We've got an integrator who fits out pipe shops, and his next customer welds mitred pipe elbows by hand. He wants a robot welding cell with a positioner that holds an elbow by both ends and turns it under the torch. The arm has to be ours too, because he wants one supplier for spares. Count on 20 cells a year. The first job is 273 x 6 mm steel pipe, 60 degree elbows, 300 mm centre-line radius, tacked before loading. Bigger ones will follow: 250 kg on each head, centre of gravity up to 90 mm off the turning axis, 1.6 m swing, up to 3.4 m between the faceplates. Going from closed to fully open should take about ten seconds.

The arm needs 6 kg at the tool flange and 1.75 m reach to the wrist centre. His torches bolt to ISO 9409-1-63-4-M6. Welding goes up to 400 A, with purge gas inside the pipe. There will be spatter everywhere, and if the power drops, nothing may sag or let go. The cell, with welding source and gas bottle, has to fit a 6.5 x 4.5 m bay and stay under 2.5 tonnes. The floor isn't level. Control cabinets come from the integrator and stand wherever the site has room, so he must be able to plug in and to add his own brackets.

I'd like to build it for about 110,000 euros without the cabinets. We're a steel fabrication and machining shop. Our gantry mill cuts 3 m in one setting, and there's no money for permanent moulds or press tools. Foundry patterns are fine.

The designer's answer:

**What the elbow asks of the machine**

- Weight: 250 kg puts 2.45 kN on each head. At 90 mm off the axis that is 2,450 × 0.09 = 221 N m per head.
- End thrust: the ends of a 60° elbow lean 30°. On seats that lean as much, the work pushes each head outward with 2.45 × tan 30° = 1.4 kN.
- Current: 400 A must leave the turning work without crossing a bearing.

**Decisions**

1. **Two driven heads on one bed.** A single tilting table would carry 500 kg overhung by half of 3.4 m, a moment of 8.3 kN m. One driven head with a free tailstock would need 442 N m, all of it entering at one end of the tacked work. Two driven heads share it. They face each other on a 5.7 m bed, and the arm stands on a 2.13 m bed behind the middle.

2. **The robot slides too.** With the arm fixed close in, 1.22 m from the work's axis, work of 0.8 m radius comes within 0.42 m of its first axis. Fixed at 2.22 m, its wrist centre stops 0.27 m short of the work's axis. A 1.0 m slide covers both.

3. **One slide design, used three times.** A 1 kW servo turns a 40 × 10 ball screw directly: 2π × 4.77 / 0.010 × 0.9 = 2.7 kN, about twice the end thrust. A rack would need a reducer as well. At 200 mm/s the screw runs at 1,200 rpm. With a root of about 35 mm, 1.98 m free and the nut counted as a fixed end, it whirls near 1,700 rpm. Bellows cover it.

4. **Beds of welded tube.** Beams of 100 × 100 × 5 stand on jack screws at most 800 mm apart, which suits the floor and the mass limit. On the main bed each slide's machined length is 2.58 m, so that bed passes the 3 m gantry one slide at a time.

5. **Columns sized for stiffness.** The axis is 1,250 mm over the floor, so work clears the drag chains at 0.98 m radius. A 250 × 250 × 8 tube bends 0.06 mm at the axis under 2.7 kN, at only 4.7 MPa. Tilt of the beams between their feet adds about 0.2 mm.

6. **Heads with a hole through the middle.** A hollow cycloidal reducer carries the faceplate on its own bearings. Purge gas passes through its 38 mm bore. The motor sits above the axis and drives through 28 and 97 teeth, 127:1 in all. The reducer gives 265 N m against 221.

7. **The current's own road back.** A phenolic ring and insulating bushes separate faceplate and reducer. A copper ring on the faceplate's back runs on two 250 A brushes, so one head alone can return 400 A.

8. **Slanted fixtures.** A plug made for the nominal 261 mm bore would not enter the narrowest pipe, of 257.1 mm, and would lie 2 mm a side loose in the widest. The cone is therefore 256.6 mm wide; it leads the pipe on and carries it with the elbow's back up. With the back down the cone would be a steep ramp, so a square-ended jaw carries the pipe there. One set for a curved bore would overlap a mitred pipe's straight end by 0.35 mm, so this one is set for straight ends. It moves along slots, 1.3 mm for each millimetre of bore, and leaves 0.2 mm of play. Under 250 kg the harder loaded of its two M12 screws must hold 2.3 kN by friction; at about 38 kN of clamping it holds 38 × 0.12 = 4.6 kN. The pipe's middle shifts by half a millimetre for each millimetre of bore, and the welding program must follow it. Each fixture is held by six M12 screws and is changed for other elbows.

9. **An arm with the torch cable inside.** Links of 760 and 980 mm, with offsets of 185 and 240, reach 185 + 760 + √(980² + 240²) = 1,954 mm. The torch cable runs through the forearm, and the torch mount's hollow stem passes back through the last joint to meet it. An outside cable would catch on the work there. Each reducer's own bearings carry the next link.

| Axis | Needs | Gives |
|---|---|---|
| J1 | about 145 kg m² stretched out | 420 N m, 1,260 peak: 8.7 rad/s² |
| J2 | about 100 kg at 0.85 m: 834 N m | motor 9.55 × 111 × 0.8 = 848 N m; reducer 1,078 |
| J3 | about 210 N m | motor 400 N m; reducer 412 |
| J4 | 34 N m with the wrist bent | 36 N m; reducer 43 |
| J5 | wrist 10 + tool 24 = 34 N m | 34 N m |
| J6 | 6 kg at 0.1 m: 6 N m | 11 N m |

Link masses are estimates. At J2's peak of 2,500 N m, each of the lower arm's eight M12 screws passes 2,500 / (8 × 0.07) = 4.5 kN by friction. Clamped with 38 kN like the jaw's, it would hold only 4.6 kN, so a stronger screw class has to be chosen and its clamping worked out. Steel rings spread their heads' load on the aluminium.

10. **Stops and brakes.** Every motor has a holding brake. J1 and J2 have buffered stops. J3 and the wrist rely on limits in the controller, which keeps the arm slim but makes those limits safety-relevant. They and the arm's bounds in the bay must therefore be safety-rated in the integrator's controller; whether our motors' encoders serve for that has to be checked, and the stopping distances worked out.

**Making, at 20 a year**

- Beds, columns and fixtures: sawn tube and laser-cut plate, welded, then machined on the faces that matter. This needs only drilling jigs.
- Head housings, arm base and turret: sand-cast iron, for stiffness round the gears. Arm links: sand-cast aluminium A356, for low weight. Patterns are affordable; dies are not. Walls have draft, and only seats, joint faces and holes are machined. The wrist housing is milled from 6061 plate.
- Gears: 42CrMo4, turned and hobbed. One pinion serves both heads and J1.
- Covers and light brackets: laser-cut sheet, folded where needed. Cable guides and the wrist motor's cover: sintered PA12.
- Bought: 11 servos, seven of them the same 1 kW type, 8 reducers, rails, screws, chains, belts, feeder, torch and welding source.

**Cables and hoses**

- Three drag chains bend at 100 mm radius. No cable in them is over 13 mm thick, so all bend at 7.5 diameters or more.
- The arm's harness rises through the hollow J1 reducer and twists between two clamps.
- A terminal box behind the main bed has six sockets for the integrator's cabinets. Spare threads on heads and arm take his brackets.

**Assembly**

1. Weld, machine, paint and level the beds.
2. Fit rails, blocks, screws, motors and buffers, then carriages and columns.
3. Build each head on the bench with its fixture, bolt it on, and line up the pair with shims.
4. Build the arm from the base out, tension the belts and close the covers.
5. Lay the cables, zero the rotary axes with pins in reamed holes, set the jaws to the measured bore with a calliper from the disc's rim, clamp an elbow and calibrate.

Encoder batteries sit on their own lid and are changed with the drives' control supply on, which feeds the encoders, and their motor supply locked off. J1's stop pin bends in a runaway and is replaced.

**Check against the brief**

- 250 kg per head, 90 mm off axis: drive torque met, 221 of 265 N m. The load also tilts the reducer with 2.45 × 0.24 = 0.59 kN m at its output face; to be tested.
- First elbow: met by calculation. With a common 1% on the diameter and 10% on the wall, the bore lies between 273 × 0.99 - 2 × 6.6 = 257.1 mm and 273 × 1.01 - 2 × 5.4 = 264.9 mm. The cone enters the narrowest with 0.2 mm a side. From its nominal place the jaw must move 5.2 mm in for the narrowest and 5.1 mm out for the widest; its slots allow 5.7 mm either way. Pipes at the limits of their tolerance are to be tested.
- 3.4 m between faceplates: met, 3.68 m where the outer limit switches trip; the torch's reach to the end seams at that width is to be tested. 1.6 m swing: met, 1.95 m with the robot slid back.
- Ten seconds to open: met by calculation between the limit switches: 60 mm at the 60 mm/s that the slow switch allows, then 1,480 mm at 200, take 1.0 + 7.4 = 8.4 s plus acceleration. Screw whirl is to be tested.
- 6 kg at the flange: not shown yet. On estimated masses the wrist's torque suffices while the tool's centre is within 115 mm of the flange face, or 100 mm if it lies 100 mm off the flange's axis. At that limit J5 has no margin left and J4 only 2 N m. J2 has almost none fully stretched, and J6's motor needs an estimated 0.45 of its 0.48 N m to give the full 11 N m. The links' masses have to be worked out from the model, and all four axes tested.
- Reach 1.75 m: met, 1.95 m. Tool flange: met.
- 400 A: missed at the torch, whose mount, cable end and neck are rated for 350 A. That set and its cable must be exchanged for 400 A ones; whether they pass through J4 and J6, and need water hoses there too, has to be worked out. The source gives 400 A, and each head's brushes take 500 A. Purge flow is to be tested.
- Spatter: bellows and sealed bearings; life to be tested. The rails and drag chains lie open and need covers, which aren't in the model yet.
- Power loss: brakes on all axes, but their torques aren't specified yet. J2's must hold 834 / 111 = 7.5 N m, and a slide's 1,400 × 0.010 / 2π = 2.2 N m; holding clamped work is to be tested.
- Bay: met as a footprint, 5.72 × 3.9 m with source and bottle, or 4.1 m deep while work of 1.6 m swing turns. The arm could swing out past the front and rear edges and, inside them, into source and bottle, so the controller must bar it from all four (decision 10). Mass: 2.18 t estimated, to be weighed.
- Uneven floor: met where the feet need no more than 5 mm up or down from their nominal height; a worse floor needs packing under the floor plates. Separate cabinets: met by the sockets.
- 110,000 euros: not costed; bought parts, castings and our hours have to be added up before release. Welded beds, sand castings, the repeated slide and the common motor serve it.
- Known weak spot: the middle buffers suit bare faceplates. Two empty fixtures meet 111 mm a side earlier, so two safety switches on each head's slide guard them, one to slow the slide and one to stop it. The second trips 8 mm before they meet; that the slide stops within this is to be tested.

The model that follows still has the 350 A torch, and the safety-rated limits are not settled with the integrator. Both hold up its release, as do the missing covers, the unspecified brake torques and the sums still to be worked out above.

design.py (build123d, millimetres) builds the pieces and their assembly, and ends with product, the parts list, where each made piece names the folder of its shop programs. Its other words: bodies: what moves as one, the first standing still; joins: how the copies of a body hold; joints: a tree, each at 0 in the pose drawn; stops: copies that meet at the end of a range; couples: gears, screws, belts and cables; cables: drawn only; order: each copy with the way it comes from, and how far; show: about six seconds of the product at work; beside: lies by the product; slings: cloth or cord fast to two bodies; carries: the load of its use; yearly: how many are made in a year; spec: the ratings, loads, sizes and flows of such a product; drives: what moves each axis; tools: tool points with their payload. Part 1 of 5:

FILE: design.py
"""Robotic pipe-elbow welding cell: two rotary heads and a hollow-wrist arm, each on a ball-screw slide."""
import math
from bisect import bisect
from collections import defaultdict, namedtuple
from contextlib import contextmanager
from functools import cache
from itertools import accumulate

from build123d import *


X, Y, Z, O = Vector(1, 0, 0), Vector(0, 1, 0), Vector(0, 0, 1), Vector(0, 0, 0)
V, CUT, BOTH = Vector, Mode.SUBTRACT, (-1, 1)

# ---------------------------------------------------------------- sizes: threads and castings
PITCH = {3: 0.5, 4: 0.7, 5: 0.8, 6: 1, 8: 1.25, 10: 1.5, 12: 1.75, 16: 2}  # ISO 261, coarse
CLEAR = {3: 3.4, 4: 4.5, 5: 5.5, 6: 6.6, 8: 9, 10: 11, 12: 13.5, 16: 18}  # ISO 273
HEAD = {3: 5.5, 4: 7, 5: 8.5, 6: 10, 8: 13, 10: 16, 12: 18, 16: 24}  # ISO 4762
HEX_KEY = {3: 2.5, 4: 3, 5: 4, 6: 5, 8: 6, 10: 8, 12: 10, 16: 14}
DRILL_POINT, LEAD_IN, DRAFT = 118, 0.5, 1.2
EDGE_BREAK = 0.3  # on cut edges that a hand or a cable meets; it is left undrawn on holes, castings and tumbled pieces
SPOT_FACE, WASHER_SPOT, EYE_SPOT = 1.5, 33, 27  # seats on a cast skin: depth; across, for an M16 washer and for an M10 eye bolt
KEYS = {8: (3, 1.2, 1.4), 14: (5, 2, 2.3), 19: (6, 2.5, 2.8), 22: (6, 2.5, 2.8)}  # DIN 6885 by shaft: width, height of key and of keyway
FIT, LARGE_FIT = 0.02, 0.07  # a side, off each pilot and shaft; off large or milled ones
FINE, WASHER_T = 1.5, 3  # pitch of sockets and fittings; ISO 7089 for M16
Dowel = namedtuple("Dowel", "name d length pressed head land", defaults=(0, 0))  # pressed: the length that is pressed in; head and land: of a diamond pin
SMALL_DOWEL, LARGE_DOWEL, DOWEL_PRESS = Dowel("Dowel", 6, 20, 12), Dowel("Large dowel", 10, 30, 16), 0.01  # ISO 2338
SMALL_DIAMOND, LARGE_DIAMOND = Dowel("Diamond pin", 4, 13, 6, 6, 1), Dowel("Large diamond pin", 6, 19, 9, 10, 2.5)  # DIN 6321 C
ZERO_PIN, ZERO_DEPTH = 4, 6  # with an axis at its zero, the pins of a gauge enter a reamed hole on each side of the joint

# ---------------------------------------------------------------- sizes: beds and slides
# A slide's x runs from its idle end to its motor; z is the height over the floor.
MAIN, ROBOT = 2850, 2130  # half the main bed; the robot bed
ROBOT_BED_Y = 860
BEAM, BEAM_WALL, BEAM_Y, BED_Z = 100, 5, 310, 30
BED_IN, BED_OUT = BEAM_Y - BEAM / 2, BEAM_Y + BEAM / 2
CROSS_TUBE = (80, 40, 4)
END_T, END_H = 10, 195
SEAT_W, SEAT_T = 70, 14.5  # milled flat after welding, as the decks are
GROOVE_W, GROOVE_H = 29, 2.5  # the rail is pushed against one flank of this groove
SEAT_L = {MAIN: 2405, ROBOT: ROBOT}  # on the main bed each slide has seats that the gantry takes, and plain ends
SEAT_Z = BED_Z + BEAM + SEAT_T
FEET = {MAIN: (400, 1200, 2000, 2790), ROBOT: (600, 1350, 2040)}
CROSS_TUBES = {MAIN: (400, 1200, 2000), ROBOT: (600, 1150)}
FOOT_W, TAB_L, TAB_T, TAB_Z, FOOT_SCREW_Y, FOOT_SCREW_X = 100, 50, 15, 40, 28, 32
PAD_T, PAD_IN, PAD_OUT = 20, 30, 150
TIE_SPAN = ROBOT_BED_Y - END_T - BED_OUT
RAIL_W, RAIL_H, RAIL_PITCH, RAIL_MARGIN, RAIL_START, RAIL_SHORT = 28, 26, 80, 50, 131, 670  # profile rail, size 30
GUIDE_L, GUIDE_W, GUIDE_H, GUIDE_X, GUIDE_HOLES = 98, 60, 45, 145, 20  # the blocks stay on their rails with the buffers squashed flat
STOP, STOP_H, BUFFER_D, BUFFER_L, BUFFER_Z = 60, 76, 40, 30, 55  # the buffers meet the ends of the carriage
DECK_Z, DECK_T = 64, 22  # plates under the bearing blocks
SCREW_Z, SCREW_D, SCREW_LEAD, JOURNAL, THREAD_END, SCREW_END = 125, 40, 10, 25, 66, 19
NUT_D, NUT_FLANGE, NUT_PCD, NUT_BACK, NUT_FRONT = 63, 93, 78, 45, 66  # DIN 69051 nut 40 x 10
NUT_BRACKET = (60, 130, 49)  # length, width, depth under the screw
BLOCK_T, BLOCK_TOP, BLOCK_BOLT_X, BLOCK_BOLT_Y, BLOCK_DOWEL_Y, SCREW_WAY = 45, 46, 11, 62, 42, 44
IDLE_X, FIXED_SHORT, MOTOR_SHORT = 75, 465, 270  # block faces and motor face, the last two from the motor end
BEARING_D, BEARING_W, CAP_T, CAP_D, CAP_PCD, CAP_SPIGOT, CAP_BORE = 52, 15, 10, 88, 70, 9, 40
NIP, FLOAT, CAP_RECESS = 0.8, 2.5, 6  # the thinnest thrust pair stands proud, so that its cap clamps it; the idle bearing floats both ways
THRUST_END, IDLE_END = BLOCK_T + NIP, IDLE_X - BLOCK_T + CAP_SPIGOT + FLOAT
BRACKET_T, BRACKET_BOLT_Y, BRACKET_DOWEL_Y, SHOULDER = 23, 106, 128, 30
BELLOWS_D, BELLOWS_PITCH, CUFF = 96, 26, 12
CARRIAGE = (460, 780, 25)
CARRIAGE_Z = SEAT_Z + GUIDE_H + CARRIAGE[2]
SIDE_PLATE, SIDE_X, SIDE_HOLES = (100, 20, 110), 155, 30
CHAIN_Y, CHAIN_W, CHAIN_H, CHAIN_R, CHAIN_PITCH, CHAIN_WALL, CHAIN_TAB = 460, 100, 64, 100, 70, 1.4, 20
CHAIN_INSIDE, CHAIN_LAYER, CHAIN_PIVOT = 75, 11, 22  # clear width; the two layers of the robot's chain lie this far from its shelf
CHAIN_RUN, CHAIN_FIXED = {MAIN: 1830, ROBOT: 1380}, {MAIN: 1090, ROBOT: 1270}  # both straights together; fixed end
TRAY_Z, TRAY_W, TRAY_H, TRAY_T = 95, 120, 30, 3
TRAYS = {MAIN: (150, 2550), ROBOT: (20, 2020)}
TRAY_BRACKETS = {MAIN: (250, 950, 1650, 2350), ROBOT: (250, 950, 1750)}
TROUGH_W, TROUGH_H, TROUGH_Z, TROUGH_ENDS = 130, 90, 25, (-240, 1270)  # beside the robot's tray; it takes the main bed's cables to the rear
TROUGH_Y = CHAIN_Y + (TRAY_W + TROUGH_W) / 2
BOX, BOX_WALL, BOX_LID, BOX_X, BOX_Y, BEARER = (400, 310, 160), 5, 20, 1985, 730, (30, 20)  # the terminal box, behind the trough
TERMINAL_ROW, TERMINAL_ROWS, GLAND_PITCH, GLAND_ROWS = (345, 48, 55), (-80, 0, 80), 34, (30, 70, 110)  # 3 x 66 terminals for 160 cores
SWITCH_SHORT, SWITCH_Z, SWITCH_GAP = 600, (88, 108), 2.5  # they sense the carriage's underside
SWITCH_X = {MAIN: {"end": 250, "slow": 310}, ROBOT: {"end": 170}}  # on the main bed they trip 8 and 68 before two empty fixtures meet

# ---------------------------------------------------------------- sizes: columns, heads, fixtures
COLUMN, COLUMN_WALL, COLUMN_H, PEDESTAL_H = 250, 8, 685, 600
COLUMN_FOOT, PEDESTAL_FOOT, COLUMN_TOP, PEDESTAL_TOP = (400, 460, 22), (360, 430, 22), (350, 350, 22), (360, 360, 22)  # faced after welding
GUSSET, GUSSET_X = (85, 440, 12), 80
BUTTON_Z, BUTTON_BOX, BUTTON_T, STRAP_T, SHIM_T = 495, (70, 190, 58), 8, 4, 1
# A head's x points at the work; its origin is the middle of its four bolts, on its underside.
AXIS_Z, HEAD_FOOT_T, HEAD_BACK, HEAD_FRONT, HEAD_WALL_X, GEAR_ROOM_X = 305, 25, 10, 70, 16, 26
FOOT_SEAT_D = 100  # the washers' seats are milled from the side and run out at the feet's edges
MODULE, PINION_TEETH, WHEEL_TEETH, BACKLASH = 2, 28, 97, 0.12
HEAD_MOTOR_Z = AXIS_Z + MODULE * (PINION_TEETH + WHEEL_TEETH) / 2
GEAR_CASE = [(0, AXIS_Z, 118), (48, HEAD_MOTOR_Z + 48, 20), (-48, HEAD_MOTOR_Z + 48, 20)]
GEAR_ROOM = [(0, AXIS_Z, 102), (0, HEAD_MOTOR_Z, 40)]
WHEEL_X, WHEEL_W, WHEEL_PILOT = 36, 24, 6
PINION_X, PINION_HUB, PINION_HUB_D, PINION_L, PINION_WAY = 22, 13, 44, 40, 70
HEAD_PLATE_T, HEAD_REDUCER_PILOT, HEAD_ARCH = 20, 120, 24
FACE_D, FACE_T, FACE_X, FACE_PILOT, FACE_RECESS, FIXTURE_SPIGOT = 400, 23, 178, 94, 78, 4
INSULATOR_D, INSULATOR_T, INSULATOR_IN = 160, 6, 4  # keeps the welding current out of the bearings
BUSH_D, BUSH_COLLAR, BUSH_COLLAR_T, BUSH_SUNK = 11, 17, 3, 13  # insulating bushes of the faceplate's screws
SLIP_RING_D, SLIP_RING_BORE, SLIP_RING_T, SLIP_RING_PCD = 352, 240, 5, 264
HEAD_SIDE, SIDE_COVER, SIDE_COVER_AT = 126, (180, 152, 2), (-29, 106)
GUARD_R, GUARD_T, GUARD_X, GUARD_W, GUARD_SCREW_X, GUARD_ARMS = 215, 2, 74, 100, 82, (0, 90, 180)
GUARD_ARC, APRON_ARC, APRON_SCREW_TURN, APRON_SCREW_X = 232, 158, 71, (109, 139)  # degrees; the apron laps over the guard's ends
BRUSH_Y, BRUSH_BASE = 160, 12
FIXTURE_D, FIXTURE_T, FIXTURE_PCD, FIXTURE_TUBE, FIXTURE_WALL = 240, 15, 204, 120, 6
DISC_D, DISC_T, DISC_CONE, DISC_TAPER, DISC_RISE, PURGE_WAY = 294, 18, 20, 12, 26, 12
PIPE_D, PIPE_WALL, ELBOW_R, MITRE = 273, 6, 300, 30
CONE_D, PIPE_SHIFT = 256.6, 2  # the cone enters the narrowest bore; the nominal pipe's middle lies this far from the disc's, toward the elbow's inner side
JAW_W, JAW_T, JAW_Y, JAW_PLAY = 58, 15, -60, 5  # on the elbow's inner side; the last is half the travel of its slots, for bores of 257 to 265
JAW_END, JAW_WASHER = (55, -45.8, 60), (13, 24, 2.5)  # middle and radius of its rounded ends, drawn set for the nominal bore; ISO 7089 for M12
PEDAL, PEDAL_T, PEDAL_R, HOOD_DEPTH = (232, 170, 138), 3, 18, 130

# ---------------------------------------------------------------- sizes: arm
J2_X, J2_Z, LOWER_ARM, J4_Z, FOREARM, J6_X = 185, 530, 760, 240, 980, 240
BASE_R, BASE_H, BASE_DECK, BASE_DECK_T, BASE_FOOT_T, BASE_BOLTS, BASE_BACK, BASE_BOX_H = 176, 188, 115, 22, 24, 300, -265, 168
SKIRT_R, TURRET_Z, TURRET_FLOOR, TURRET_SIDE = 190, 195, 215, 175
J1_BOSS_R, J1_MOTOR_Z, J1_MOTOR_TURN, J1_WHEEL_TEETH = 125, 265, 150, 85
J1_ROOM_R, J1_ROOM_Z, J1_CORED = (92, 36), (206, 248), 192  # round wheel and pinion; floor and roof; mouth
J2_BOSS_R, J2_FACE, J2_MOTOR_Y = 128, -75, 15
J3_BOSS_R, J3_FACE, J3_MOTOR_Y = 98, -60, 20
J1_RANGE, J2_RANGE, J3_RANGE, J4_RANGE, J5_RANGE, J6_RANGE = (-170, 170), (-100, 155), (-190, 170), (-180, 180), (-140, 140), (-360, 360)
STOP_PIN, STOP_PIN_R, STOP_PIN_IN, STOP_SLEEVE, STOP_SLEEVE_L, STOP_SUNK = 22, 212, 48, 36, 60, 12  # the turret's dog meets it just beyond J1's range
STOP_BORE = STOP_PIN - 1  # the sleeve is stretched over the pin
J2_STOP_R, J2_STOP_Y, J2_DOG, J2_OVERRUN = 150, -112, 40, 1
POWER_D, ENCODER_D, POWER_LANE, ENCODER_LANE = 24, 16, 8, -13  # the harness's two bundles, side by side through J1
HARNESS_BEND, HARNESS_TURN, HARNESS_CLAMP, HARNESS_HIGH = 72, 250, (84, 22, 61), 45
CABLE_CLAMP, CLAMP_SCREW = (20, 92, 28), 39  # holds the welding cable, gas hose and control lead outside the arm
DRESS = {"welding": (18, 0), "gas": (8, 16), "control": (9, -17)}  # diameter, and lane in those clamps
CONDUIT_D, CONDUIT_BORE, CONDUIT_WAY, CONDUIT_BUSH = 32, 25, 36, 24
FITTING_THREAD, FITTING_NUT, FITTING_BEND, FITTING_MOUTH = 12, 10, 28, 14  # the conduit's elbow
SEAL_D, SEAL_W, INPUT_D, SPIGOT_D = 52, 7, 36, 60  # lip seal, input gear and output pilot of J2 and J3
# Rows: place along the link, two limits across, two limits along the mould's pull, fullness.
TURRET_ROWS = [(205, -168, 168, -168, 168, 2), (250, -166, 176, -164, 164, 2.1), (295, -152, 198, -152, 152, 2.3), (340, -85, 224, -120, 112, 2.5),
               (390, 5, 252, -86, 48, 3), (445, 58, 278, -72, 13, 4), (500, 68, 296, -69, 10, 5), (540, 74, 296, -68, 9, 5)]
TURRET_ROOM = [(215, -154, 156, -154, 154, 2), (250, -151, 161, -149, 149, 2.1), (288, -138, 178, -139, 139, 2.3), (330, -76, 200, -109, 101, 2.5),
               (385, 20, 230, -72, 34, 3)]
TURRET_DOG = [(216, 186, 8), (216, 204, 8), (176, 240, 8), (160, 240, 8), (189, 186, 8)]
DOG_ROOT, DOG_TIP = (150, 36), (228, 6)  # the dog that meets the stop pin is a wedge: radius and half width
TURRET_PAD = [(198, 302, 8), (218, 338, 8), (180, 330, 8)]
CABLE_BOX = [(-75, 244, 20), (55, 244, 20), (55, 308, 20), (-75, 308, 20)]
REEL_PAD = [(-100, 246, 14), (-35, 246, 14), (-35, 282, 14), (-100, 282, 14)]
REEL_X, REEL_Z, REEL_POST_T, REEL_BOOT, BOOT_LEAN, REEL_SHAFT, REEL_BRAKE = -100, 625, 10, 235, 25, 16, (80, 80, 55)
LOWER_ROWS = [(0, -184, -135, -90, 90, 4), (90, -207, -137, -90, 90, 4), (200, -240, -142, -80, 80, 5), (380, -242, -146, -72, 72, 5),
              (550, -240, -147, -68, 68, 5), (660, -202, -126, -70, 70, 4), (760, -159, -113, -72, 72, 4)]
LOWER_ROOM = [(115, -200, -150, -72, 72, 4), (200, -222, -157, -66, 66, 4), (380, -222, -159, -57, 57, 4), (550, -222, -159, -53, 53, 4),
              (660, -188, -140, -54, 54, 4)]
LOWER_FLAT, LOWER_WINDOW, LOWER_COVER = -236, (160, 610, 28), (225, 545, 47)
ELBOW_BACK, ELBOW_FRONT, ELBOW_INSIDE = -75, 90, 76
ELBOW_BOX = [(0, J4_Z, 88), (-114, 272, 28), (-98, 166, 34), (-30, 142, 38), (124, 148, 66)]
ELBOW_FACE = [(0, J4_Z, 85), (-113, 272, 26), (-97, 167, 32), (-24, 146, 35), (124, 148, 62)]
J4_MOTOR, J4_MOTOR_X, POST_L, POST_SEAT = (104.5, 163), 44, 30, 16
TUBE_START, TUBE_END, TUBE_R, TUBE_WEB, TUBE_PILOT, TUBE_PCD, TUBE_BORE = 96, 560, 66, 14, 96, 110, 90
MOUTH_R, MOUTH_D, MOUTH_FLANGE = 70, 123, 14
KEEL_ROWS = [(TUBE_END - 6, -200, -8, -64, 64, 4), (650, -200, -26, -64, 64, 4), (730, -195, -62, -61, 61, 4), (810, -190, -83, -56, 56, 4),
             (900, -190, -86, -52, 52, 4), (FOREARM, -190, -86, -49, 49, 4)]
KEEL_Z, BELT_FLOOR, J5_FACE, J5_BOSS_R, J5_BOSS_Z, J5_MOTOR_X = -142, -100, -88, 51, -54, 644
BELT_ROOM = [(J5_MOTOR_X, 0, 50), (FOREARM, 0, 36)]
BELT_COVER = [(TUBE_END + 12, 51, 10), (TUBE_END + 12, -51, 10), (660, 0, 62), (FOREARM, 0, 49)]
LINK_ROWS = [(0, -46, -31, -34, 34, 4), (54, -50, -30, -38, 38, 4), (90, -70, -34, -39, 39, 4), (140, -74, -44, -39, 39, 4), (205, -75, -53, -38, 38, 5)]
LINK_HUB_R, LINK_HUB_T = 42, 20
J6_MOTOR, WRIST_T, WRIST_WALL, WRIST_PLATE_T = (63.5, 18), 42, 12, 4
WRIST_BACK = J6_X - WRIST_T
WRIST_TOP = [(0, 0, 50), (*J6_MOTOR, 36)]
WRIST_OUTLINE = [(0, 0, 50), (-26, -63, 12), (26, -63, 12), (*J6_MOTOR, 36)]
WRIST_ROOM = [(0, 0, 32), (*J6_MOTOR, 26)]
FLANGE_D, FLANGE_T, FLANGE_PCD, FLANGE_BORE, FLANGE_PIN = 80, 12, 63, 40, 6  # ISO 9409-1-63-4-M6
MOUNT_L, NECK_D, NECK_LEAD, NECK_R, NECK_BEND, NECK_TAIL, NOZZLE_L = 83, 17, 25, 100, 45, 80, 68
NECK_IN, NECK_KEY = 25, 4  # the neck is keyed in its mount
COVER_T, MOTOR_PLATE_T, PLATE_EARS, BELT_PLAY, ELBOW_COVER_T, CONNECTOR_T = 3, 5, 40, 4, 10, 4
FEEDER_L = 175
BOARD, BOARD_HOLES, BOARD_Z, BOARD_POST = (100, 44, 1.6), (44, 16), 120, 10
LID, LID_WINDOW, LID_Z = (140, 80), (108, 70), 110  # battery lid and its window in the connector plate
BELT_PITCH, BELT_W, PULLEY_W, PULLEY_L, PULLEY_BACK, TWIST_PULLEY, SMALL_PULLEY, LARGE_PULLEY = 3, 9, 14, 22, 18, 34, 44, 72  # HTD 3M
PULLEY_HUB, PULLEY_PILOT, SHAFT_SHOULDER = 8, 6, 6  # wall of a motor pulley's hub; seat of a driven one; shoulder over the motor's face
KEEL_WAY, DUCT_R, DUCT_WALL, DUCT_H, DUCT_FOOT = 16, 12, 2, 17.5, 9
HYBRID_D, HYBRID_BEND, PLUG_WAY, TORCH_CABLE_D = 8, 25, 16, 20  # leads of J4 to J6; their two plugs pass every hole one behind the other
LINER_D, LINER_NOSE, LINER_FLANGE, LINER_PCD, LINER_PLAY = 26, (40, 160), (68, 5), 56, 0.5

Servo = namedtuple("Servo", "frame length flange pilot pilot_h pcd screw shaft shaft_l geared")
SERVO_2000, SERVO_1000 = Servo(130, 180, 12, 110, 6, 145, 8, 22, 55, True), Servo(130, 140, 12, 110, 6, 145, 8, 22, 55, True)
SERVO_400, SERVO_150 = Servo(60, 117, 7, 50, 3, 70, 5, 14, 30, False), Servo(40, 115, 6, 30, 2.5, 46, 4, 8, 25, False)
Reducer = namedtuple("Reducer", "d flange pcd count screw pilot pilot_h body length out out_pcd out_count out_screw spigot centre")
CYCLOID_110 = Reducer(244, 22, 224, 12, 10, 200, 25, 200, 55, 172, 140, 8, 12, SPIGOT_D, INPUT_D)
CYCLOID_100 = Reducer(244, 22, 224, 12, 10, 200, 15, 200, 55, 172, 140, 8, 12, 110, 104)
CYCLOID_40 = Reducer(190, 18, 172, 12, 8, 150, 20, 152, 48, 134, 108, 8, 10, SPIGOT_D, INPUT_D)
CYCLOID_27 = Reducer(182, 18, 168, 12, 6, HEAD_REDUCER_PILOT, 10, 154, 63, 146, 110, 8, 8, FACE_PILOT, 90)
WAVE_32 = Reducer(142, 16, 130, 8, 5, 80, 6, 118, 58, 106, 78, 8, 6, 66, 59)
WAVE_20 = Reducer(90, 12, 82, 8, 3, 54, 6, 74, 40, 64, 52, 6, 4, FLANGE_BORE, 30)
WAVE_TAIL, WAVE_WALL, SLEEVE_TAIL, CARRIER_WEB = PULLEY_BACK + PULLEY_PILOT, 4.5, 38, 21
# Hollow cycloids, driven through a wheel: reducer, its tube and the seal on it, the motor's face behind the reducer's seat, and the wheel's teeth, bore and bolt circle.
Hollow = namedtuple("Hollow", "reducer tube seal back teeth bore pcd")
J1_FACE = BASE_DECK + CYCLOID_100.length
HEAD_DRIVE = Hollow(CYCLOID_27, 44, 60, HEAD_FRONT + HEAD_PLATE_T - HEAD_BACK, WHEEL_TEETH, 56, 74)
J1_DRIVE = Hollow(CYCLOID_100, 60, 75, J1_MOTOR_Z - J1_FACE, J1_WHEEL_TEETH, 72, 88)
# Hubs of the lower arm: place, reducer, inner face, radius, thickness, floor under the screws, recess.
Hub = namedtuple("Hub", "x reducer y r t floor recess")
HUBS = (Hub(0, CYCLOID_110, J2_FACE - CYCLOID_110.length, 102, 60, 30, 168), Hub(LOWER_ARM, CYCLOID_40, J3_FACE - CYCLOID_40.length, 83, 56, 25, 134))
CLAMP_RING_T = 6  # steel rings spread the screws' load on the aluminium

# ---------------------------------------------------------------- sizes: pose
LEFT_AT, RIGHT_AT, ROBOT_AT, WORK_ROLL = 490, 600, 650, 45
J1, J2, J3, J4, J5, J6 = -15, 19.5, 7.8, -25, 65, -4
PEDAL_AT, WELDER_AT, CYLINDER_AT = (178, -590), (-1570, 2450), (-380, 3180)
DISC_X = (LEFT_AT + RIGHT_AT) / 2 - FACE_X - ELBOW_R * math.sin(math.radians(MITRE))


# ---------------------------------------------------------------- patterns and features
def seat(at=O, way=Z):
    """A place at a point, with its z along a way."""
    return Plane(V(at), x_dir=Y if abs(way.X) > 0.5 else X, z_dir=way).location


def ring(count, pcd, at=O, way=Z, turn=0):
    """A bolt circle; unless it is turned, its holes straddle the axes."""
    return [(seat(at, way) * Rot(0, 0, turn + (k + 0.5) * 360 / count) * Pos(pcd / 2, 0, 0)).position for k in range(count)]


def grid(xs, ys, zs):
    each = lambda v: v if isinstance(v, (tuple, list, range)) else (v,)
    return [V(x, y, z) for x in each(xs) for y in each(ys) for z in each(zs)]


def pair(half, middle=0):
    return (middle - half, middle + half)


def moved(points, by):
    return [p + by for p in points]


Hole = namedtuple("Hole", "kind at way d depth through pitch")
HOLE_TABLE = []  # the holes of the pieces built so far, as on a drawing's hole table


def sink(kind, points, way, d, depth, through, profile, pitch=0):
    """Cuts a hole of that profile at each point; way points out of the face."""
    section = Face(Wire.make_polygon([(r, 0, z) for r, z in profile]))
    tool = Solid.revolve(section, 360, Axis.Z)
    add([tool.moved(seat(p, way)) for p in points], mode=CUT)
    HOLE_TABLE.extend(Hole(kind, V(p), way, d, depth, through, pitch) for p in points)


def drilled(points, way, d, depth):
    sink("drill", points, way, d, depth, True, [(0, 0), (d / 2, 0), (d / 2, -depth), (0, -depth)])


def first_drill(d, pitch=0):
    """The drill that goes before a tap, or before a reamer."""
    return round(d - (pitch or (0.2 if d < 13 else 0.5)) + 0.01, 1)


def drill_point(d):
    return d / 2 / math.tan(math.radians(DRILL_POINT / 2))


def blind(points, way, d, depth):
    sink("drill", points, way, d, depth, False, [(0, 0), (d / 2, 0), (d / 2, -depth - run_out()), (0, -depth - run_out() - drill_point(d))])


def run_out(pitch=0):
    """How much deeper that drill goes."""
    return 3 * pitch or 0.5


def sized(kind, points, way, d, depth, through, pitch=0):
    r, end = first_drill(d, pitch) / 2, depth + run_out(pitch)
    floor = [(0, -depth)] if through else [(r, -depth), (r, -end), (0, -end - drill_point(2 * r))]
    sink(kind, points, way, d, depth, through, [(0, 0), (d / 2, 0), (d / 2, -depth), *floor], pitch)


def tapped(points, way, m, depth, through=False, pitch=None):
    sized("tap", points, way, m, depth, through, pitch or PITCH[m])


def reamed(points, way, d, depth, through=False):
    sized("ream", points, way, d, depth, through)


def recessed(points, way, d, depth):
    sink("recess", points, way, d, depth, False, [(0, 0), (d / 2, 0), (d / 2, -depth), (0, -depth)])


def bored(at, way, d, depth, through=False):
    """A seat of H7 with its lead-in."""
    sink("bore", [at], way, d, depth, through, [(0, 0), (d / 2 + LEAD_IN, 0), (d / 2, -LEAD_IN), (d / 2, -depth), (0, -depth)])


def counterbored(points, way, m, depth, sunk):
    drilled(points, way, CLEAR[m], depth)
    recessed(points, way, HEAD[m] + 2, sunk)


def dowel_seats(points, way, pin, through=0):
    """Holes that dowels are pressed into; a pin with a head stops on its shoulder, clear of the floor."""
    reamed(points, way, pin.d - DOWEL_PRESS, through or pin.pressed + (0.5 if pin.head else 0), bool(through))


def dowel_holes(points, way, pin, through=0):
    """Holes that slip over dowels."""
    reamed(points, way, (pin.head or pin.d) + FIT, through or pin.length - pin.pressed + 1, bool(through))


def output_dowel(r):
    """The diamond pin that is pressed into a link and clocks it on a reducer's output, between two screws"""
    return LARGE_DIAMOND if r.out_screw > 8 else SMALL_DIAMOND


def zero_hole(at, way):
    reamed([at + way], way, ZERO_PIN, ZERO_DEPTH + 1)


def turned(profile, at=O, way=Z, mode=Mode.ADD):
    """Revolves (radius, height) corners about a way."""
    face = Plane(seat(at, way))
    with BuildSketch(Plane(face.origin, x_dir=face.x_dir, z_dir=-face.y_dir)) as section:
        Polygon(*profile, align=None)
    revolve(section.sketch, Axis(face.origin, way), mode=mode)


def disc(d, z0, z1, at=O, way=Z, bore=0, mode=Mode.ADD):
    turned([(bore / 2, z0), (d / 2, z0), (d / 2, z1), (bore / 2, z1)], at, way, mode)


def stepped(steps, bore=0):
    """The profile of a shaft from (diameter, from, to) steps."""
    return [(bore / 2, steps[0][1]), *((d / 2, z) for d, *ends in steps for z in ends), (bore / 2, steps[-1][2])]


def prism(corners, plane, z0, z1, r=0, mode=Mode.ADD):
    with BuildSketch(plane.offset(z0)) as outline:
        Polygon(*corners, align=None)
        if r:
            fillet(outline.vertices(), r)
    extrude(outline.sketch, z1 - z0, dir=plane.z_dir, mode=mode)


def block(xs, ys, zs, r=0, plane=Plane.XY, mode=Mode.ADD):
    prism([(xs[0], ys[0]), (xs[1], ys[0]), (xs[1], ys[1]), (xs[0], ys[1])], plane, *zs, r, mode)


def flank(a, b):
    """The way, in radians, that the tangent from one (x, y, radius) circle to the next faces."""
    return math.atan2(b[1] - a[1], b[0] - a[0]) - math.acos((a[2] - b[2]) / math.dist(a[:2], b[:2]))


def hull(circles, inset=0):
    """The outline stretched round (x, y, radius) circles, given anticlockwise."""
    ahead = circles[1:] + circles[:1]
    outs = [flank(a, b) for a, b in zip(circles, ahead)]
    rim = lambda c, t: V(c[0] + (c[2] - inset) * math.cos(t), c[1] + (c[2] - inset) * math.sin(t))
    edges = []
    for a, b, before, after in zip(circles, ahead, outs[-1:] + outs, outs):
        edges += [Edge.make_three_point_arc(rim(a, before), rim(a, before + (after - before) % math.tau / 2), rim(a, after)),
                  Edge.make_line(rim(a, after), rim(b, after))]
    return Face(Wire(edges))


def corners(xs, ys, r):
    return [(xs[0] + r, ys[0] + r, r), (xs[1] - r, ys[0] + r, r), (xs[1] - r, ys[1] - r, r), (xs[0] + r, ys[1] - r, r)]


def slab(circles, plane, z0, z1, inset=0, mode=Mode.ADD):
    extrude(plane.offset(z0) * hull(circles, inset), z1 - z0, dir=plane.z_dir, mode=mode)


def drafted(circles, plane, height, edge=0, to=None, inset=0):
    """A cast body that rises from the parting plane with draft, or toward another outline; its far edge is rounded."""
    wire = lambda outline, z, more=0: (plane.offset(z) * hull(outline, inset + more)).outer_wire()
    if to:
        return Solid.make_loft([wire(circles, 0), wire(to, height - edge), wire(to, height - 0.3 * edge, 0.3 * edge), wire(to, height, edge)], ruled=True)
    solid = Solid.make_loft([wire(circles, 0), wire(circles, height, abs(height) * math.tan(math.radians(DRAFT)))], ruled=True)
    rim = [e for e in solid.edges() if abs(plane.to_local_coords(e.center()).Z - height) < 0.01]
    return solid.fillet(edge, rim) if edge else solid


def lug(circles, plane, half, edge=0):
    """A cast lug that lies across the parting plane."""
    add([drafted(circles, plane, s * half, edge) for s in BOTH])


def section(x, y0, y1, z0, z1, n):
    """A rounded section across x; n = 2 is an ellipse, 6 nearly square. Both halves lean in from the parting at z = 0."""
    y, half, edges = (y0 + y1) / 2, (y1 - y0) / 2, []
    for high in (z1, z0):
        lean = math.tan(math.radians(2 * DRAFT)) * abs(high)
        turns = [k * math.pi / 400 for k in range(401)]
        rise = [abs(math.sin(t)) ** (2 / n) if 0 < k < 400 else 0 for k, t in enumerate(turns)]
        fine = [V(x, y + (half - lean * r) * math.copysign(abs(math.cos(t)) ** (2 / n), math.cos(t)), high * r) for t, r in zip(turns, rise)]
        run = [0, *accumulate((b - a).length for a, b in zip(fine, fine[1:]))]
        spots = [(bisect(run, s := run[-1] * k / 12) - 1, s) for k in range(1, 12)]
        points = [fine[0], *(fine[i] + (fine[i + 1] - fine[i]) * ((s - run[i]) / (run[i + 1] - run[i])) for i, s in spots), fine[-1]]
        ways = [V(0, -lean, way * high).normalized() * (run[-1] / 12) for way in (1, -1)]
        edges.append(Edge.make_spline(points, ways, parameters=list(range(13)), scale=False))
    return Wire(edges)


def flowing(rows, plane=Plane.XY, count=16):
    """A smooth solid through rows, lofted at even steps on curves that never overshoot them."""
    steps = [math.hypot(b[0] - a[0], max(abs(v - u) for u, v in zip(a[1:5], b[1:5]))) for a, b in zip(rows, rows[1:])]
    rates = [[(v - u) / h for u, v in zip(a, b)] for a, b, h in zip(rows, rows[1:], steps)]
    slopes = [rates[0], *([2 * p * q / (p + q) if p * q > 0 else 0 for p, q in zip(a, b)] for a, b in zip(rates, rates[1:])), rates[-1]]
    wires = []
    for i in range(count):
        s, k = i * sum(steps) / (count - 1), 0
        while k < len(steps) - 1 and s > steps[k]:
            s, k = s - steps[k], k + 1
        t, h = s / steps[k], steps[k]
        row = [(1 + 2 * t) * (1 - t) ** 2 * a + t * (1 - t) ** 2 * h * p + t * t * (3 - 2 * t) * b + t * t * (t - 1) * h * q
               for a, b, p, q in zip(rows[k], rows[k + 1], slopes[k], slopes[k + 1])]
        wires.append(plane * section(*row))
    return Solid.make_loft(wires)


def box_tube(w, h, wall, plane, z0, z1):
    """Cold-formed hollow section, EN 10219."""
    with BuildSketch(plane.offset(z0)) as outline:
        RectangleRounded(w, h, 2 * wall)
        RectangleRounded(w - 2 * wall, h - 2 * wall, wall, mode=CUT)
    extrude(outline.sketch, z1 - z0)


def plate(size, r=0):
    block(pair(size[0] / 2), pair(size[1] / 2), (0, size[2]), r)


def dress(t):
    """Breaks the cut edges on both sides of a blank of that thickness; the shop does it with a flap disc, before it bends, welds or coats."""
    sharp = lambda e, a, b: a.normal_at(e @ 0.5).dot(b.normal_at(e @ 0.5)) < 0.5
    chamfer([e for e in edges() if abs(e.length - t) > 0.01 and sharp(e, *(f for f in faces() if e in f.edges()))], EDGE_BREAK)


def slots(points, m):
    """Slots along x for screws, through a plate that lies on z = 0."""
    with BuildSketch() as outline:
        with Locations(*((h.X, h.Y) for h in points)):
            SlotOverall(m + BELT_PLAY, CLEAR[m])
    extrude(outline.sketch, MOTOR_PLATE_T, mode=CUT)


Fold = namedtuple("Fold", "path t r xs")  # middle line in y and z, thickness, inner radius, ends in x


def folded(fold):
    """Sheet with square bends that all run along x."""
    path = [V(*p) for p in fold.path]
    normals = [Z.cross((b - a).normalized()) for a, b in zip(path, path[1:])]
    mitres = [normals[0], *(a + b for a, b in zip(normals, normals[1:])), normals[-1]]
    sides = {s: [p + m * (s * fold.t / 2) for p, m in zip(path, mitres)] for s in BOTH}
    outline = Face(Wire.make_polygon(sides[-1] + sides[1][::-1]))
    for s in BOTH:
        for k in range(1, len(path) - 1):
            inner = normals[k - 1].cross(normals[k]).Z * s > 0
            outline = outline.fillet_2d(fold.r + (0 if inner else fold.t), [outline.vertices().sort_by_distance(sides[s][k])[0]])
    extrude(Plane.YZ.offset(fold.xs[0]) * outline, fold.xs[1] - fold.xs[0], dir=X)
    dress(fold.t)


def gear_outline(teeth):
    """Involute teeth, 20 degrees, ISO 53; a tooth stands on x."""
    pitch, pressure = MODULE * teeth / 2, math.radians(20)
    base, root, tip = pitch * math.cos(pressure), pitch - 1.25 * MODULE, pitch + MODULE
    involute = lambda a: math.tan(a) - a
    half = lambda r: (math.pi * MODULE / 2 - BACKLASH) / (2 * pitch) + involute(pressure) - involute(math.acos(min(base / r, 1)))
    polar = lambda r, a: V(r * math.cos(a), r * math.sin(a))
    foot, edges = max(base, root), []
    for k in range(teeth):
        a, b = k * math.tau / teeth, (k + 1) * math.tau / teeth
        for s in BOTH:
            edges.append(Edge.make_three_point_arc(*(polar(r, a + s * half(r)) for r in (foot, (foot + tip) / 2, tip))))
            if root < foot:
                edges.append(Edge.make_line(polar(root, a + s * half(root)), polar(foot, a + s * half(foot))))
        edges += [Edge.make_line(polar(tip, a - half(tip)), polar(tip, a + half(tip))), Edge.make_line(polar(root, a + half(root)), polar(root, b - half(root)))]
    return Face(Wire(edges))


# ---------------------------------------------------------------- beds
def rail_end(length):
    return RAIL_START + length - RAIL_SHORT


def stroke(length):
    """The carriage's places at its two buffers."""
    half = CARRIAGE[0] / 2 - 1
    return RAIL_START + half, rail_end(length) - half


def rail_holes(length):
    return grid(range(RAIL_START + RAIL_MARGIN, rail_end(length), RAIL_PITCH), 0, 0)


def stop_places(length):
    reach = 1 + BUFFER_L + STOP / 2
    return [Pos(RAIL_START - reach, 0, GROOVE_H), Pos(rail_end(length) + reach, 0, GROOVE_H) * Rot(0, 0, 180)]


def switch_places(length):
    return {**SWITCH_X[length], "far": length - SWITCH_SHORT}


STOP_HOLES = grid(12, pair(24), 0)
FOOT_HOLES, JACK_HOLE = grid(pair(FOOT_SCREW_X), FOOT_SCREW_Y, 0), grid(0, FOOT_SCREW_Y, 0)
BEARERS, BEARER_HOLES = pair(125), pair(183)
VALVE_AT, VALVE, VALVE_HOLES = V(0, 370, PAD_T), (60, 36, 30), grid(pair(22), 0, 0)
BLOCK_HOLES, BLOCK_DOWELS = grid(pair(BLOCK_BOLT_X, BLOCK_T / 2), pair(BLOCK_BOLT_Y), 0), grid(BLOCK_T / 2, pair(BLOCK_DOWEL_Y), 0)
BRACKET_HOLES, BRACKET_DOWELS = grid(-BRACKET_T / 2, pair(BRACKET_BOLT_Y), 0), grid(-BRACKET_T / 2, pair(BRACKET_DOWEL_Y), 0)
CHAIN_HOLES, CHAIN_DIVIDERS = grid(0, pair(36), 0), (0, *pair(CHAIN_INSIDE / 4))
EARTH_AT, LUG_T = V(20, 150, 0), 2
DRIVE_SPAN = FIXED_SHORT - MOTOR_SHORT


def beam(length, halves):
    box_tube(BEAM, BEAM, BEAM_WALL, Plane.YZ, -length if len(halves) > 1 else 0, length)
    xs = [s * x for s in halves for x in switch_places(length).values()]
    tapped(grid(xs, -BEAM / 2, [z - BED_Z - BEAM / 2 for z in SWITCH_Z]), -Y, 5, BEAM_WALL, through=True)


def make_main_beam():
    with BuildPart() as p:
        beam(MAIN, BOTH)
        tapped([Y * BEAM / 2], Y, 16, BEAM_WALL, through=True, pitch=FINE)  # pedal socket
        drilled([-Y * BEAM / 2], -Y, 14, BEAM_WALL)
    return p.part


def make_robot_beam():
    with BuildPart() as p:
        beam(ROBOT, (1,))
    return p.part


def rail_seat(length):
    with BuildPart() as p:
        block((0, SEAT_L[length]), pair(SEAT_W / 2), (-SEAT_T, GROOVE_H))
        block((0, SEAT_L[length]), (-RAIL_W / 2, GROOVE_W - RAIL_W / 2), (0, GROOVE_H), mode=CUT)
        tapped(rail_holes(length), Z, 8, SEAT_T, through=True)
        tapped([(at * Pos(h)).position for at in stop_places(length) for h in STOP_HOLES], Z, 10, SEAT_T + GROOVE_H, through=True)
    return p.part


def make_main_rail_seat():
    return rail_seat(MAIN)


def make_robot_rail_seat():
    return rail_seat(ROBOT)


def make_seat_end():
    with BuildPart() as p:
        block((SEAT_L[MAIN], MAIN), pair(SEAT_W / 2), (0, math.ceil(SEAT_T)))
    return p.part


def make_cross_tube():
    with BuildPart() as p:
        box_tube(*CROSS_TUBE, Plane.YZ, -BED_IN, BED_IN)
    return p.part


def make_end_plate():
    with BuildPart() as p:
        nip = 15
        prism([(-BED_OUT, 0), (BED_OUT, 0), (BED_OUT, END_H - nip), (BED_OUT - nip, END_H), (nip - BED_OUT, END_H), (-BED_OUT, END_H - nip)], Plane.YZ, 0, END_T)
        dress(END_T)
    return p.part


def make_drive_deck():
    with BuildPart() as p:
        block((-15, DRIVE_SPAN), pair(BED_IN), (-DECK_T, 0))
        dress(DECK_T)
        tapped(BLOCK_HOLES + moved(BRACKET_HOLES, X * DRIVE_SPAN), Z, 10, DECK_T, through=True)
        dowel_seats(BLOCK_DOWELS + moved(BRACKET_DOWELS, X * DRIVE_SPAN), Z, LARGE_DOWEL, DECK_T)
    return p.part


def make_idle_deck():
    with BuildPart() as p:
        block((-20, BLOCK_T + 10), pair(BED_IN), (-DECK_T, 0))
        dress(DECK_T)
        tapped(BLOCK_HOLES, Z, 10, DECK_T, through=True)
        dowel_seats(BLOCK_DOWELS, Z, LARGE_DOWEL, DECK_T)
        tapped([EARTH_AT], Z, 6, DECK_T, through=True)
    return p.part


def make_foot_tab():
    with BuildPart() as p:
        block(pair(FOOT_W / 2), (0, TAB_L), (-TAB_T, 0))
        drilled(FOOT_HOLES, Z, CLEAR[10], TAB_T)
        tapped(JACK_HOLE, Z, 12, TAB_T, through=True)
    return p.part


def make_floor_plate():
    with BuildPart() as p:
        block(pair(FOOT_W / 2), (-PAD_IN, PAD_OUT), (-PAD_T, 0), 6)
        dress(PAD_T)
        tapped(FOOT_HOLES, Z, 10, PAD_T, through=True)
        drilled([Y * (PAD_OUT - 40)], Z, 20, PAD_T)  # for an M16 floor anchor, which is set on site and left off
    return p.part


def make_tie_plate():
    """The floor plate that both beds are bolted to"""
    with BuildPart() as p:
        block(pair(FOOT_W / 2), (-PAD_IN, TIE_SPAN + PAD_IN), (-PAD_T, 0), 6)
        dress(PAD_T)
        tapped(FOOT_HOLES + moved(FOOT_HOLES, Y * (TIE_SPAN - 2 * FOOT_SCREW_Y)), Z, 10, PAD_T, through=True)
        tapped(moved(VALVE_HOLES, Y * VALVE_AT.Y), Z, 5, 12)
    return p.part


def make_tray_bracket():
    with BuildPart() as p:
        near, far = pair(TRAY_W / 2, CHAIN_Y - BED_OUT)
        high = TRAY_Z - TAB_Z
        prism([(0, 0), (near + 30, 0), (far, high - 20), (far, high), (near, high), (near, 32), (7, 32), (7, 80), (0, 80)], Plane.YZ, -END_T / 2, END_T / 2)
        dress(END_T)
    return p.part


def channel(width, height, ends):
    y, z = (width - TRAY_T) / 2, TRAY_T / 2
    return Fold([(-y, height), (-y, z), (y, z), (y, height)], TRAY_T, TRAY_T, ends)


def tray_fold(length):
    return channel(TRAY_W, TRAY_H, TRAYS[length])


def tray(length):
    with BuildPart() as p:
        folded(tray_fold(length))
        drilled(moved(CHAIN_HOLES, V(CHAIN_FIXED[length], 0, TRAY_T)), Z, CLEAR[6], TRAY_T)
    return p.part


def make_main_tray():
    return tray(MAIN)


def make_robot_tray():
    return tray(ROBOT)


TROUGH = channel(TROUGH_W, TROUGH_H, TROUGH_ENDS)


def make_cable_trough():
    with BuildPart() as p:
        folded(TROUGH)
    return p.part


def make_box_bearer():
    """Welded under the robot bed's beam"""
    with BuildPart() as p:
        block((-BOX[0] / 2, BOX_Y - BED_IN - 2 * BEAM_WALL), pair(BEARER[0] / 2), (-BEARER[1], 0))
        tapped(grid(BEARER_HOLES, 0, 0), Z, 6, BEARER[1], through=True)
    return p.part


# ---------------------------------------------------------------- slides
GUIDE_PLACES = grid(pair(GUIDE_X), pair(BEAM_Y), 0)
GUIDE_SCREWS = grid(pair(GUIDE_HOLES), pair(GUIDE_HOLES), 0)
CARRIAGE_SCREWS = [g + h for g in GUIDE_PLACES for h in GUIDE_SCREWS]
NUT_BRACKET_SCREWS = grid(pair(16), pair(50), 0)
SIDE_PLACES = grid(pair(SIDE_X), pair((CARRIAGE[1] - SIDE_PLATE[1]) / 2), 0)
SIDE_SCREWS = [s + X * x for s in SIDE_PLACES for x in pair(SIDE_HOLES)]
CHAIN_BRACKET_SCREWS = grid(pair(22), 352, 0)
COLUMN_BOLTS, PEDESTAL_BOLTS = grid(pair(163), pair(165), 0), grid((-110, 0, 110), pair(180), 0)
COLUMN_DOWELS = [V(s * 100, s * 100, 0) for s in BOTH]  # inside the tube
GUIDE_SUNK, NUT_SUNK = 9, 11
CHAIN_SHELF = TRAY_Z + TRAY_T + 2 * CHAIN_R - CARRIAGE_Z
CHAIN_BRACKET = Fold([(335, STRAP_T / 2), (392, STRAP_T / 2), (392, CHAIN_SHELF - STRAP_T / 2), (CHAIN_Y + 55, CHAIN_SHELF - STRAP_T / 2)], STRAP_T, STRAP_T,
                     pair(40))
NUT_BRACKET_TOP = CARRIAGE_Z - CARRIAGE[2] - SCREW_Z


def pedestal_outline(foot, body, top):
    """An upright with two shoulders for its screws, about the ball screw's axis."""
    low = DECK_Z - SCREW_Z
    right = [(foot, low), (foot, low + SHOULDER), (body + 8, low + SHOULDER), (body, low + SHOULDER + 8), (body, top - 10), (body - 10, top)]
    return right + [(-y, z) for y, z in right[::-1]]


BRACKET_OUTLINE = pedestal_outline(BRACKET_DOWEL_Y + 14, 85, 72)


def make_stop_block():
    with BuildPart() as p:
        plate((STOP, SEAT_W, STOP_H))
        drilled(moved(STOP_HOLES, Z * STOP_H), Z, CLEAR[10], STOP_H)
        tapped([V(STOP / 2, 0, BUFFER_Z)], X, 8, 16)
    return p.part


def make_bearing_block():
    with BuildPart() as p:
        block((0, BLOCK_T), pair(BLOCK_BOLT_Y + 16), (DECK_Z - SCREW_Z, BLOCK_TOP))
        disc(NUT_D, -CUFF, 0, way=X)  # for the bellows' cuff
        bored(X * BLOCK_T, X, BEARING_D, 2 * BEARING_W - NIP)
        recessed([-X * CUFF], -X, SCREW_WAY, CUFF + BLOCK_T - 2 * BEARING_W + 1)
        tapped(ring(4, CAP_PCD, X * BLOCK_T, X), X, 6, 14)
        counterbored(moved(BLOCK_HOLES, Z * BLOCK_TOP), Z, 10, BLOCK_TOP + SCREW_Z - DECK_Z, 26)
        dowel_holes(moved(BLOCK_DOWELS, Z * (DECK_Z - SCREW_Z)), -Z, LARGE_DOWEL)
    return p.part


def make_bearing_cap():
    with BuildPart() as p:
        disc(CAP_D, 0, CAP_T, bore=CAP_BORE)
        drilled(ring(4, CAP_PCD, Z * CAP_T), Z, CLEAR[6], CAP_T)
    return p.part


def make_idle_cap():
    """Shuts the block. The idle bearing lies midway between its spigot and the bore's floor, free to follow the screw's tolerance and warming."""
    with BuildPart() as p:
        r, floor = BEARING_D / 2 - 0.1, CAP_RECESS - CAP_SPIGOT
        turned([(0, floor), (CAP_BORE / 2, floor), (CAP_BORE / 2, -CAP_SPIGOT), (r - LEAD_IN, -CAP_SPIGOT), (r, LEAD_IN - CAP_SPIGOT), (r, 0), (CAP_D / 2, 0),
                (CAP_D / 2, CAP_T), (0, CAP_T)])
        drilled(ring(4, CAP_PCD, Z * CAP_T), Z, CLEAR[6], CAP_T)
    return p.part


def make_motor_bracket():
    with BuildPart() as p:
        prism(BRACKET_OUTLINE, Plane.YZ, -BRACKET_T, 0)
        dress(BRACKET_T)
        bored(O, X, SERVO_1000.pilot, BRACKET_T, through=True)
        tapped(ring(4, SERVO_1000.pcd, O, X), X, 8, BRACKET_T, through=True)
        drilled(moved(BRACKET_HOLES, Z * (DECK_Z - SCREW_Z)), -Z, CLEAR[10], SHOULDER)
        dowel_holes(moved(BRACKET_DOWELS, Z * (DECK_Z - SCREW_Z)), -Z, LARGE_DOWEL, SHOULDER)
    return p.part


def make_nut_bracket():
    with BuildPart() as p:
        length, width, below = NUT_BRACKET
        block(pair(length / 2), pair(width / 2), (-below, NUT_BRACKET_TOP))
        bored(X * length / 2, X, NUT_D, length, through=True)
        tapped(ring(4, NUT_PCD, X * length / 2, X), X, 8, 16)
        tapped(moved(NUT_BRACKET_SCREWS, Z * NUT_BRACKET_TOP), Z, 10, 20)
    return p.part


def make_carriage():
    with BuildPart() as p:
        length, width, t = CARRIAGE
        block(pair(length / 2), pair(width / 2), (-t, 0), 4)
        dress(t)
        counterbored(CARRIAGE_SCREWS, Z, 8, t, GUIDE_SUNK)
        counterbored(NUT_BRACKET_SCREWS, Z, 10, t, NUT_SUNK)
        drilled(SIDE_SCREWS, Z, CLEAR[10], t)
        tapped(COLUMN_BOLTS + PEDESTAL_BOLTS, Z, 16, t, through=True)
        tapped(CHAIN_BRACKET_SCREWS, Z, 8, t, through=True)
        dowel_seats(COLUMN_DOWELS, Z, LARGE_DOWEL, t)
    return p.part


def make_side_plate():
    with BuildPart() as p:
        width, t, height = SIDE_PLATE
        block(pair(width / 2), pair(t / 2), (-height, 0))
        tapped(grid(pair(SIDE_HOLES), 0, 0), Z, 10, 20)
    return p.part


def make_chain_bracket():
    with BuildPart() as p:
        folded(CHAIN_BRACKET)
        drilled(moved(CHAIN_BRACKET_SCREWS, Z * STRAP_T), Z, CLEAR[8], STRAP_T)
        drilled(moved(CHAIN_HOLES, V(0, CHAIN_Y, CHAIN_SHELF)), Z, CLEAR[6], STRAP_T)
    return p.part


# ---------------------------------------------------------------- columns and pedal
HEAD_BOLTS, ARM_BOLTS = grid(pair(125), pair(148), 0), grid(pair(BASE_BOLTS / 2), pair(BASE_BOLTS / 2), 0)
FOOT_DOWELS, ARM_DOWELS = grid(0, pair(148), 0), [V(BASE_BOLTS / 2, BASE_BOLTS / 2 - 26, 0) * s for s in BOTH]
COIL_EYE = V(60, COLUMN_TOP[1] / 2, COLUMN_TOP[2] / 2)
BUTTON_BRACKET = Fold([(-BUTTON_T / 2, 88), (-BUTTON_T / 2, BUTTON_T / 2), (-BUTTON_BOX[1] - 20, BUTTON_T / 2)], BUTTON_T, 1.5 * BUTTON_T, pair(BUTTON_BOX[0] / 2))
BUTTON_SCREWS, BUTTON_BOX_SCREWS, BUTTON_LEAD = grid(pair(22), 0, 76), grid(0, (-50, -180), 0), V(0, 0, 36)
COLUMN_LEAD = V(0, COLUMN / 2, 90)
HOOD = Fold([(-PEDAL[0] / 2, 0), (-PEDAL[0] / 2, PEDAL[2]), (PEDAL[0] / 2, PEDAL[2]), (PEDAL[0] / 2, 0)], PEDAL_T, PEDAL_R, (0, HOOD_DEPTH))

PEDAL_BASE_T, TREADLES, TREADLE_SCREWS = 5, pair(54), grid(158, pair(26), 0)


def make_column_tube():
    with BuildPart() as p:
        box_tube(COLUMN, COLUMN, COLUMN_WALL, Plane.XY, 0, COLUMN_H)
        front = V(0, -COLUMN / 2, BUTTON_Z)
        tapped(moved(BUTTON_SCREWS, front), -Y, 6, COLUMN_WALL, through=True)
        drilled([front + BUTTON_LEAD], -Y, 14, COLUMN_WALL)
        drilled([COLUMN_LEAD], Y, 14, COLUMN_WALL)
    return p.part


def make_pedestal_tube():
    with BuildPart() as p:
        box_tube(COLUMN, COLUMN, COLUMN_WALL, Plane.XY, 0, PEDESTAL_H)
    return p.part


def column_foot(size, bolts):
    with BuildPart() as p:
        plate(size, 22)
        dress(size[2])
        drilled(moved(bolts, Z * size[2]), Z, CLEAR[16], size[2])
        dowel_holes(COLUMN_DOWELS, -Z, LARGE_DOWEL, size[2])
    return p.part


def column_top(size, bolts, pins, eyes=()):
    with BuildPart() as p:
        plate(size, 10)
        dress(size[2])
        tapped(moved(bolts, Z * size[2]), Z, 16, size[2], through=True)
        dowel_seats(moved(pins, Z * size[2]), Z, LARGE_DOWEL, size[2])
        drilled([Z * size[2]], Z, 60, size[2])  # vents the tube
        for at in eyes:
            tapped([at], Y, 10, 20)
    return p.part


def make_column_foot():
    return column_foot(COLUMN_FOOT, COLUMN_BOLTS)


def make_pedestal_foot():
    return column_foot(PEDESTAL_FOOT, PEDESTAL_BOLTS)


def make_column_top():
    return column_top(COLUMN_TOP, HEAD_BOLTS, FOOT_DOWELS, [COIL_EYE])


def make_pedestal_top():
    return column_top(PEDESTAL_TOP, ARM_BOLTS, ARM_DOWELS)


def make_head_shim():
    """Its thickness is chosen when the two heads are lined up"""
    with BuildPart() as p:
        block(pair(145), (107, 167), (0, SHIM_T), 10)
        drilled([h for h in HEAD_BOLTS + FOOT_DOWELS if h.Y > 0], -Z, 16.5, SHIM_T)
    return p.part


def make_gusset():
    with BuildPart() as p:
        depth, height, t = GUSSET
        prism([(0, 0), (depth, 0), (depth, 15), (10, height), (0, height)], Plane.YZ, -t / 2, t / 2)
        dress(t)
    return p.part


def make_button_bracket():
    with BuildPart() as p:
        folded(BUTTON_BRACKET)
        drilled(BUTTON_SCREWS, Y, CLEAR[6], BUTTON_T)
        drilled([BUTTON_LEAD], Y, 22, BUTTON_T)
        drilled(BUTTON_BOX_SCREWS, -Z, CLEAR[4], BUTTON_T)
    return p.part


def make_pedal_hood():
    with BuildPart() as p:
        folded(HOOD)
        for way in (Y, -Y):
            drilled([V(HOOD_DEPTH / 2, 0, 60) + way * (PEDAL[0] + PEDAL_T) / 2], way, 14, PEDAL_T)
        drilled([V(HOOD_DEPTH / 2, 0, PEDAL[2] + PEDAL_T / 2)], Z, 22, PEDAL_T)  # for a carrying rod
    return p.part


def make_pedal_base():
    with BuildPart() as p:
        block((0, PEDAL[1]), pair((PEDAL[0] - PEDAL_T) / 2), (0, PEDAL_BASE_T), 2)
        dress(PEDAL_BASE_T)
        tapped([h + V(0, y, PEDAL_BASE_T) for y in TREADLES for h in TREADLE_SCREWS], Z, 4, PEDAL_BASE_T, through=True)
    return p.part


# ---------------------------------------------------------------- heads and fixtures
HEAD_AXIS, HEAD_MOTOR = V(0, 0, AXIS_Z), V(HEAD_BACK, 0, HEAD_MOTOR_Z)
HEAD_PLATE_X = HEAD_FRONT + HEAD_PLATE_T
GEAR_CASE_SCREWS = [V(HEAD_FRONT, s * y, z) for s in BOTH for y, z in ((55, 210), (107, 280), (78, 405), (25, 484))]
SEAL_COVER, SEAL_COVER_SCREWS = (100, 100, 5), grid(HEAD_BACK, pair(38), pair(38, AXIS_Z))
SEAL_COLLAR_D, SEAL_COLLAR_T = 70, 8
HEAD_GREASE = grid(HEAD_WALL_X, pair(73), pair(55, AXIS_Z))
HEAD_DOWELS = grid(HEAD_FRONT, pair(62), 455)  # they fix the gears' centre distance
FOOT_SEATS = [h + V(0, math.copysign((FOOT_SEAT_D - WASHER_SPOT) / 2, h.Y), HEAD_FOOT_T - SPOT_FACE) for h in HEAD_BOLTS]
HEAD_HOLES = grid(-135, pair(80), 45)  # through both walls
HEAD_SIDES = [Plane(Y * s * HEAD_SIDE, X, (Y * s).rotate(Axis.X, s * DRAFT)) for s in BOTH]
on_side = lambda side, x, z: side.origin + X * x + side.y_dir * math.copysign(z, side.y_dir.Z)
SIDE_COVERS = [Plane(on_side(side, *SIDE_COVER_AT), X, side.z_dir) for side in HEAD_SIDES]
SIDE_COVER_SCREWS = grid(pair(SIDE_COVER[0] / 2 - 8), pair(SIDE_COVER[1] / 2 - 8), 0)
CHEEK_HOLES = [(-22, 280), (-22, 205), (42, 310), (42, 246)]  # for the user's hose and cable brackets
EYE_SLANT, EYE_UP, EYE_H = math.degrees(flank(*GEAR_CASE[:2])), 108, 24  # lifting eyes on the gear case's flanks
HEAD_EYES = [(HEAD_AXIS + V(43, s * GEAR_CASE[0][2], EYE_UP).rotate(Axis.X, s * EYE_SLANT), (Y * s).rotate(Axis.X, s * EYE_SLANT)) for s in BOTH]
BRUSH_SCREWS = grid(pair(26), 0, 0)
BRUSHES = grid(HEAD_PLATE_X, pair(BRUSH_Y), AXIS_Z)
GUARD_WAYS = [Y.rotate(Axis.X, a) for a in GUARD_ARMS]
APRON_SCREWS = [(moved(grid(APRON_SCREW_X, 0, 0), way * GUARD_R), way) for way in (-Z.rotate(Axis.X, a) for a in pair(APRON_SCREW_TURN))]
FACE_HOLES_R = 185  # outside the slip ring
FACE_HOLES = ring(6, 2 * FACE_HOLES_R, turn=30)
FIXTURE_DOWEL = grid(FIXTURE_PCD / 2, 0, 0)
DISC_WAY = X.rotate(Axis.Y, -MITRE)
WORK_END = V(DISC_X, 0, DISC_RISE)  # middle of the pipe's end
DISC_AT = WORK_END - Y.cross(DISC_WAY) * PIPE_SHIFT
FIXTURE_END = (DISC_AT.dot(DISC_WAY) - DISC_T) / DISC_WAY.X


def motor_seat(at, way, servo, wall, hole, turn=0):
    """Pilot, four threads and the way for the shaft."""
    bored(at, way, servo.pilot, servo.pilot_h + 1)
    bored(at - way * (servo.pilot_h + 1), way, hole, wall - servo.pilot_h - 1, through=True)
    tapped(ring(4, servo.pcd, at, way, turn), way, servo.screw, 15)


def reducer_seat(at, way, reducer, depth, through=False):
    bored(at, way, reducer.pilot, depth, through)
    tapped(ring(reducer.count, reducer.pcd, at, way), way, reducer.screw, depth if through else 2 * reducer.screw + 4, through)


def eye_seat(at, way):
    """Spot face and thread of an eye bolt."""
    recessed([at], way, EYE_SPOT, SPOT_FACE)
    tapped([at - way * SPOT_FACE], way, 10, 20)
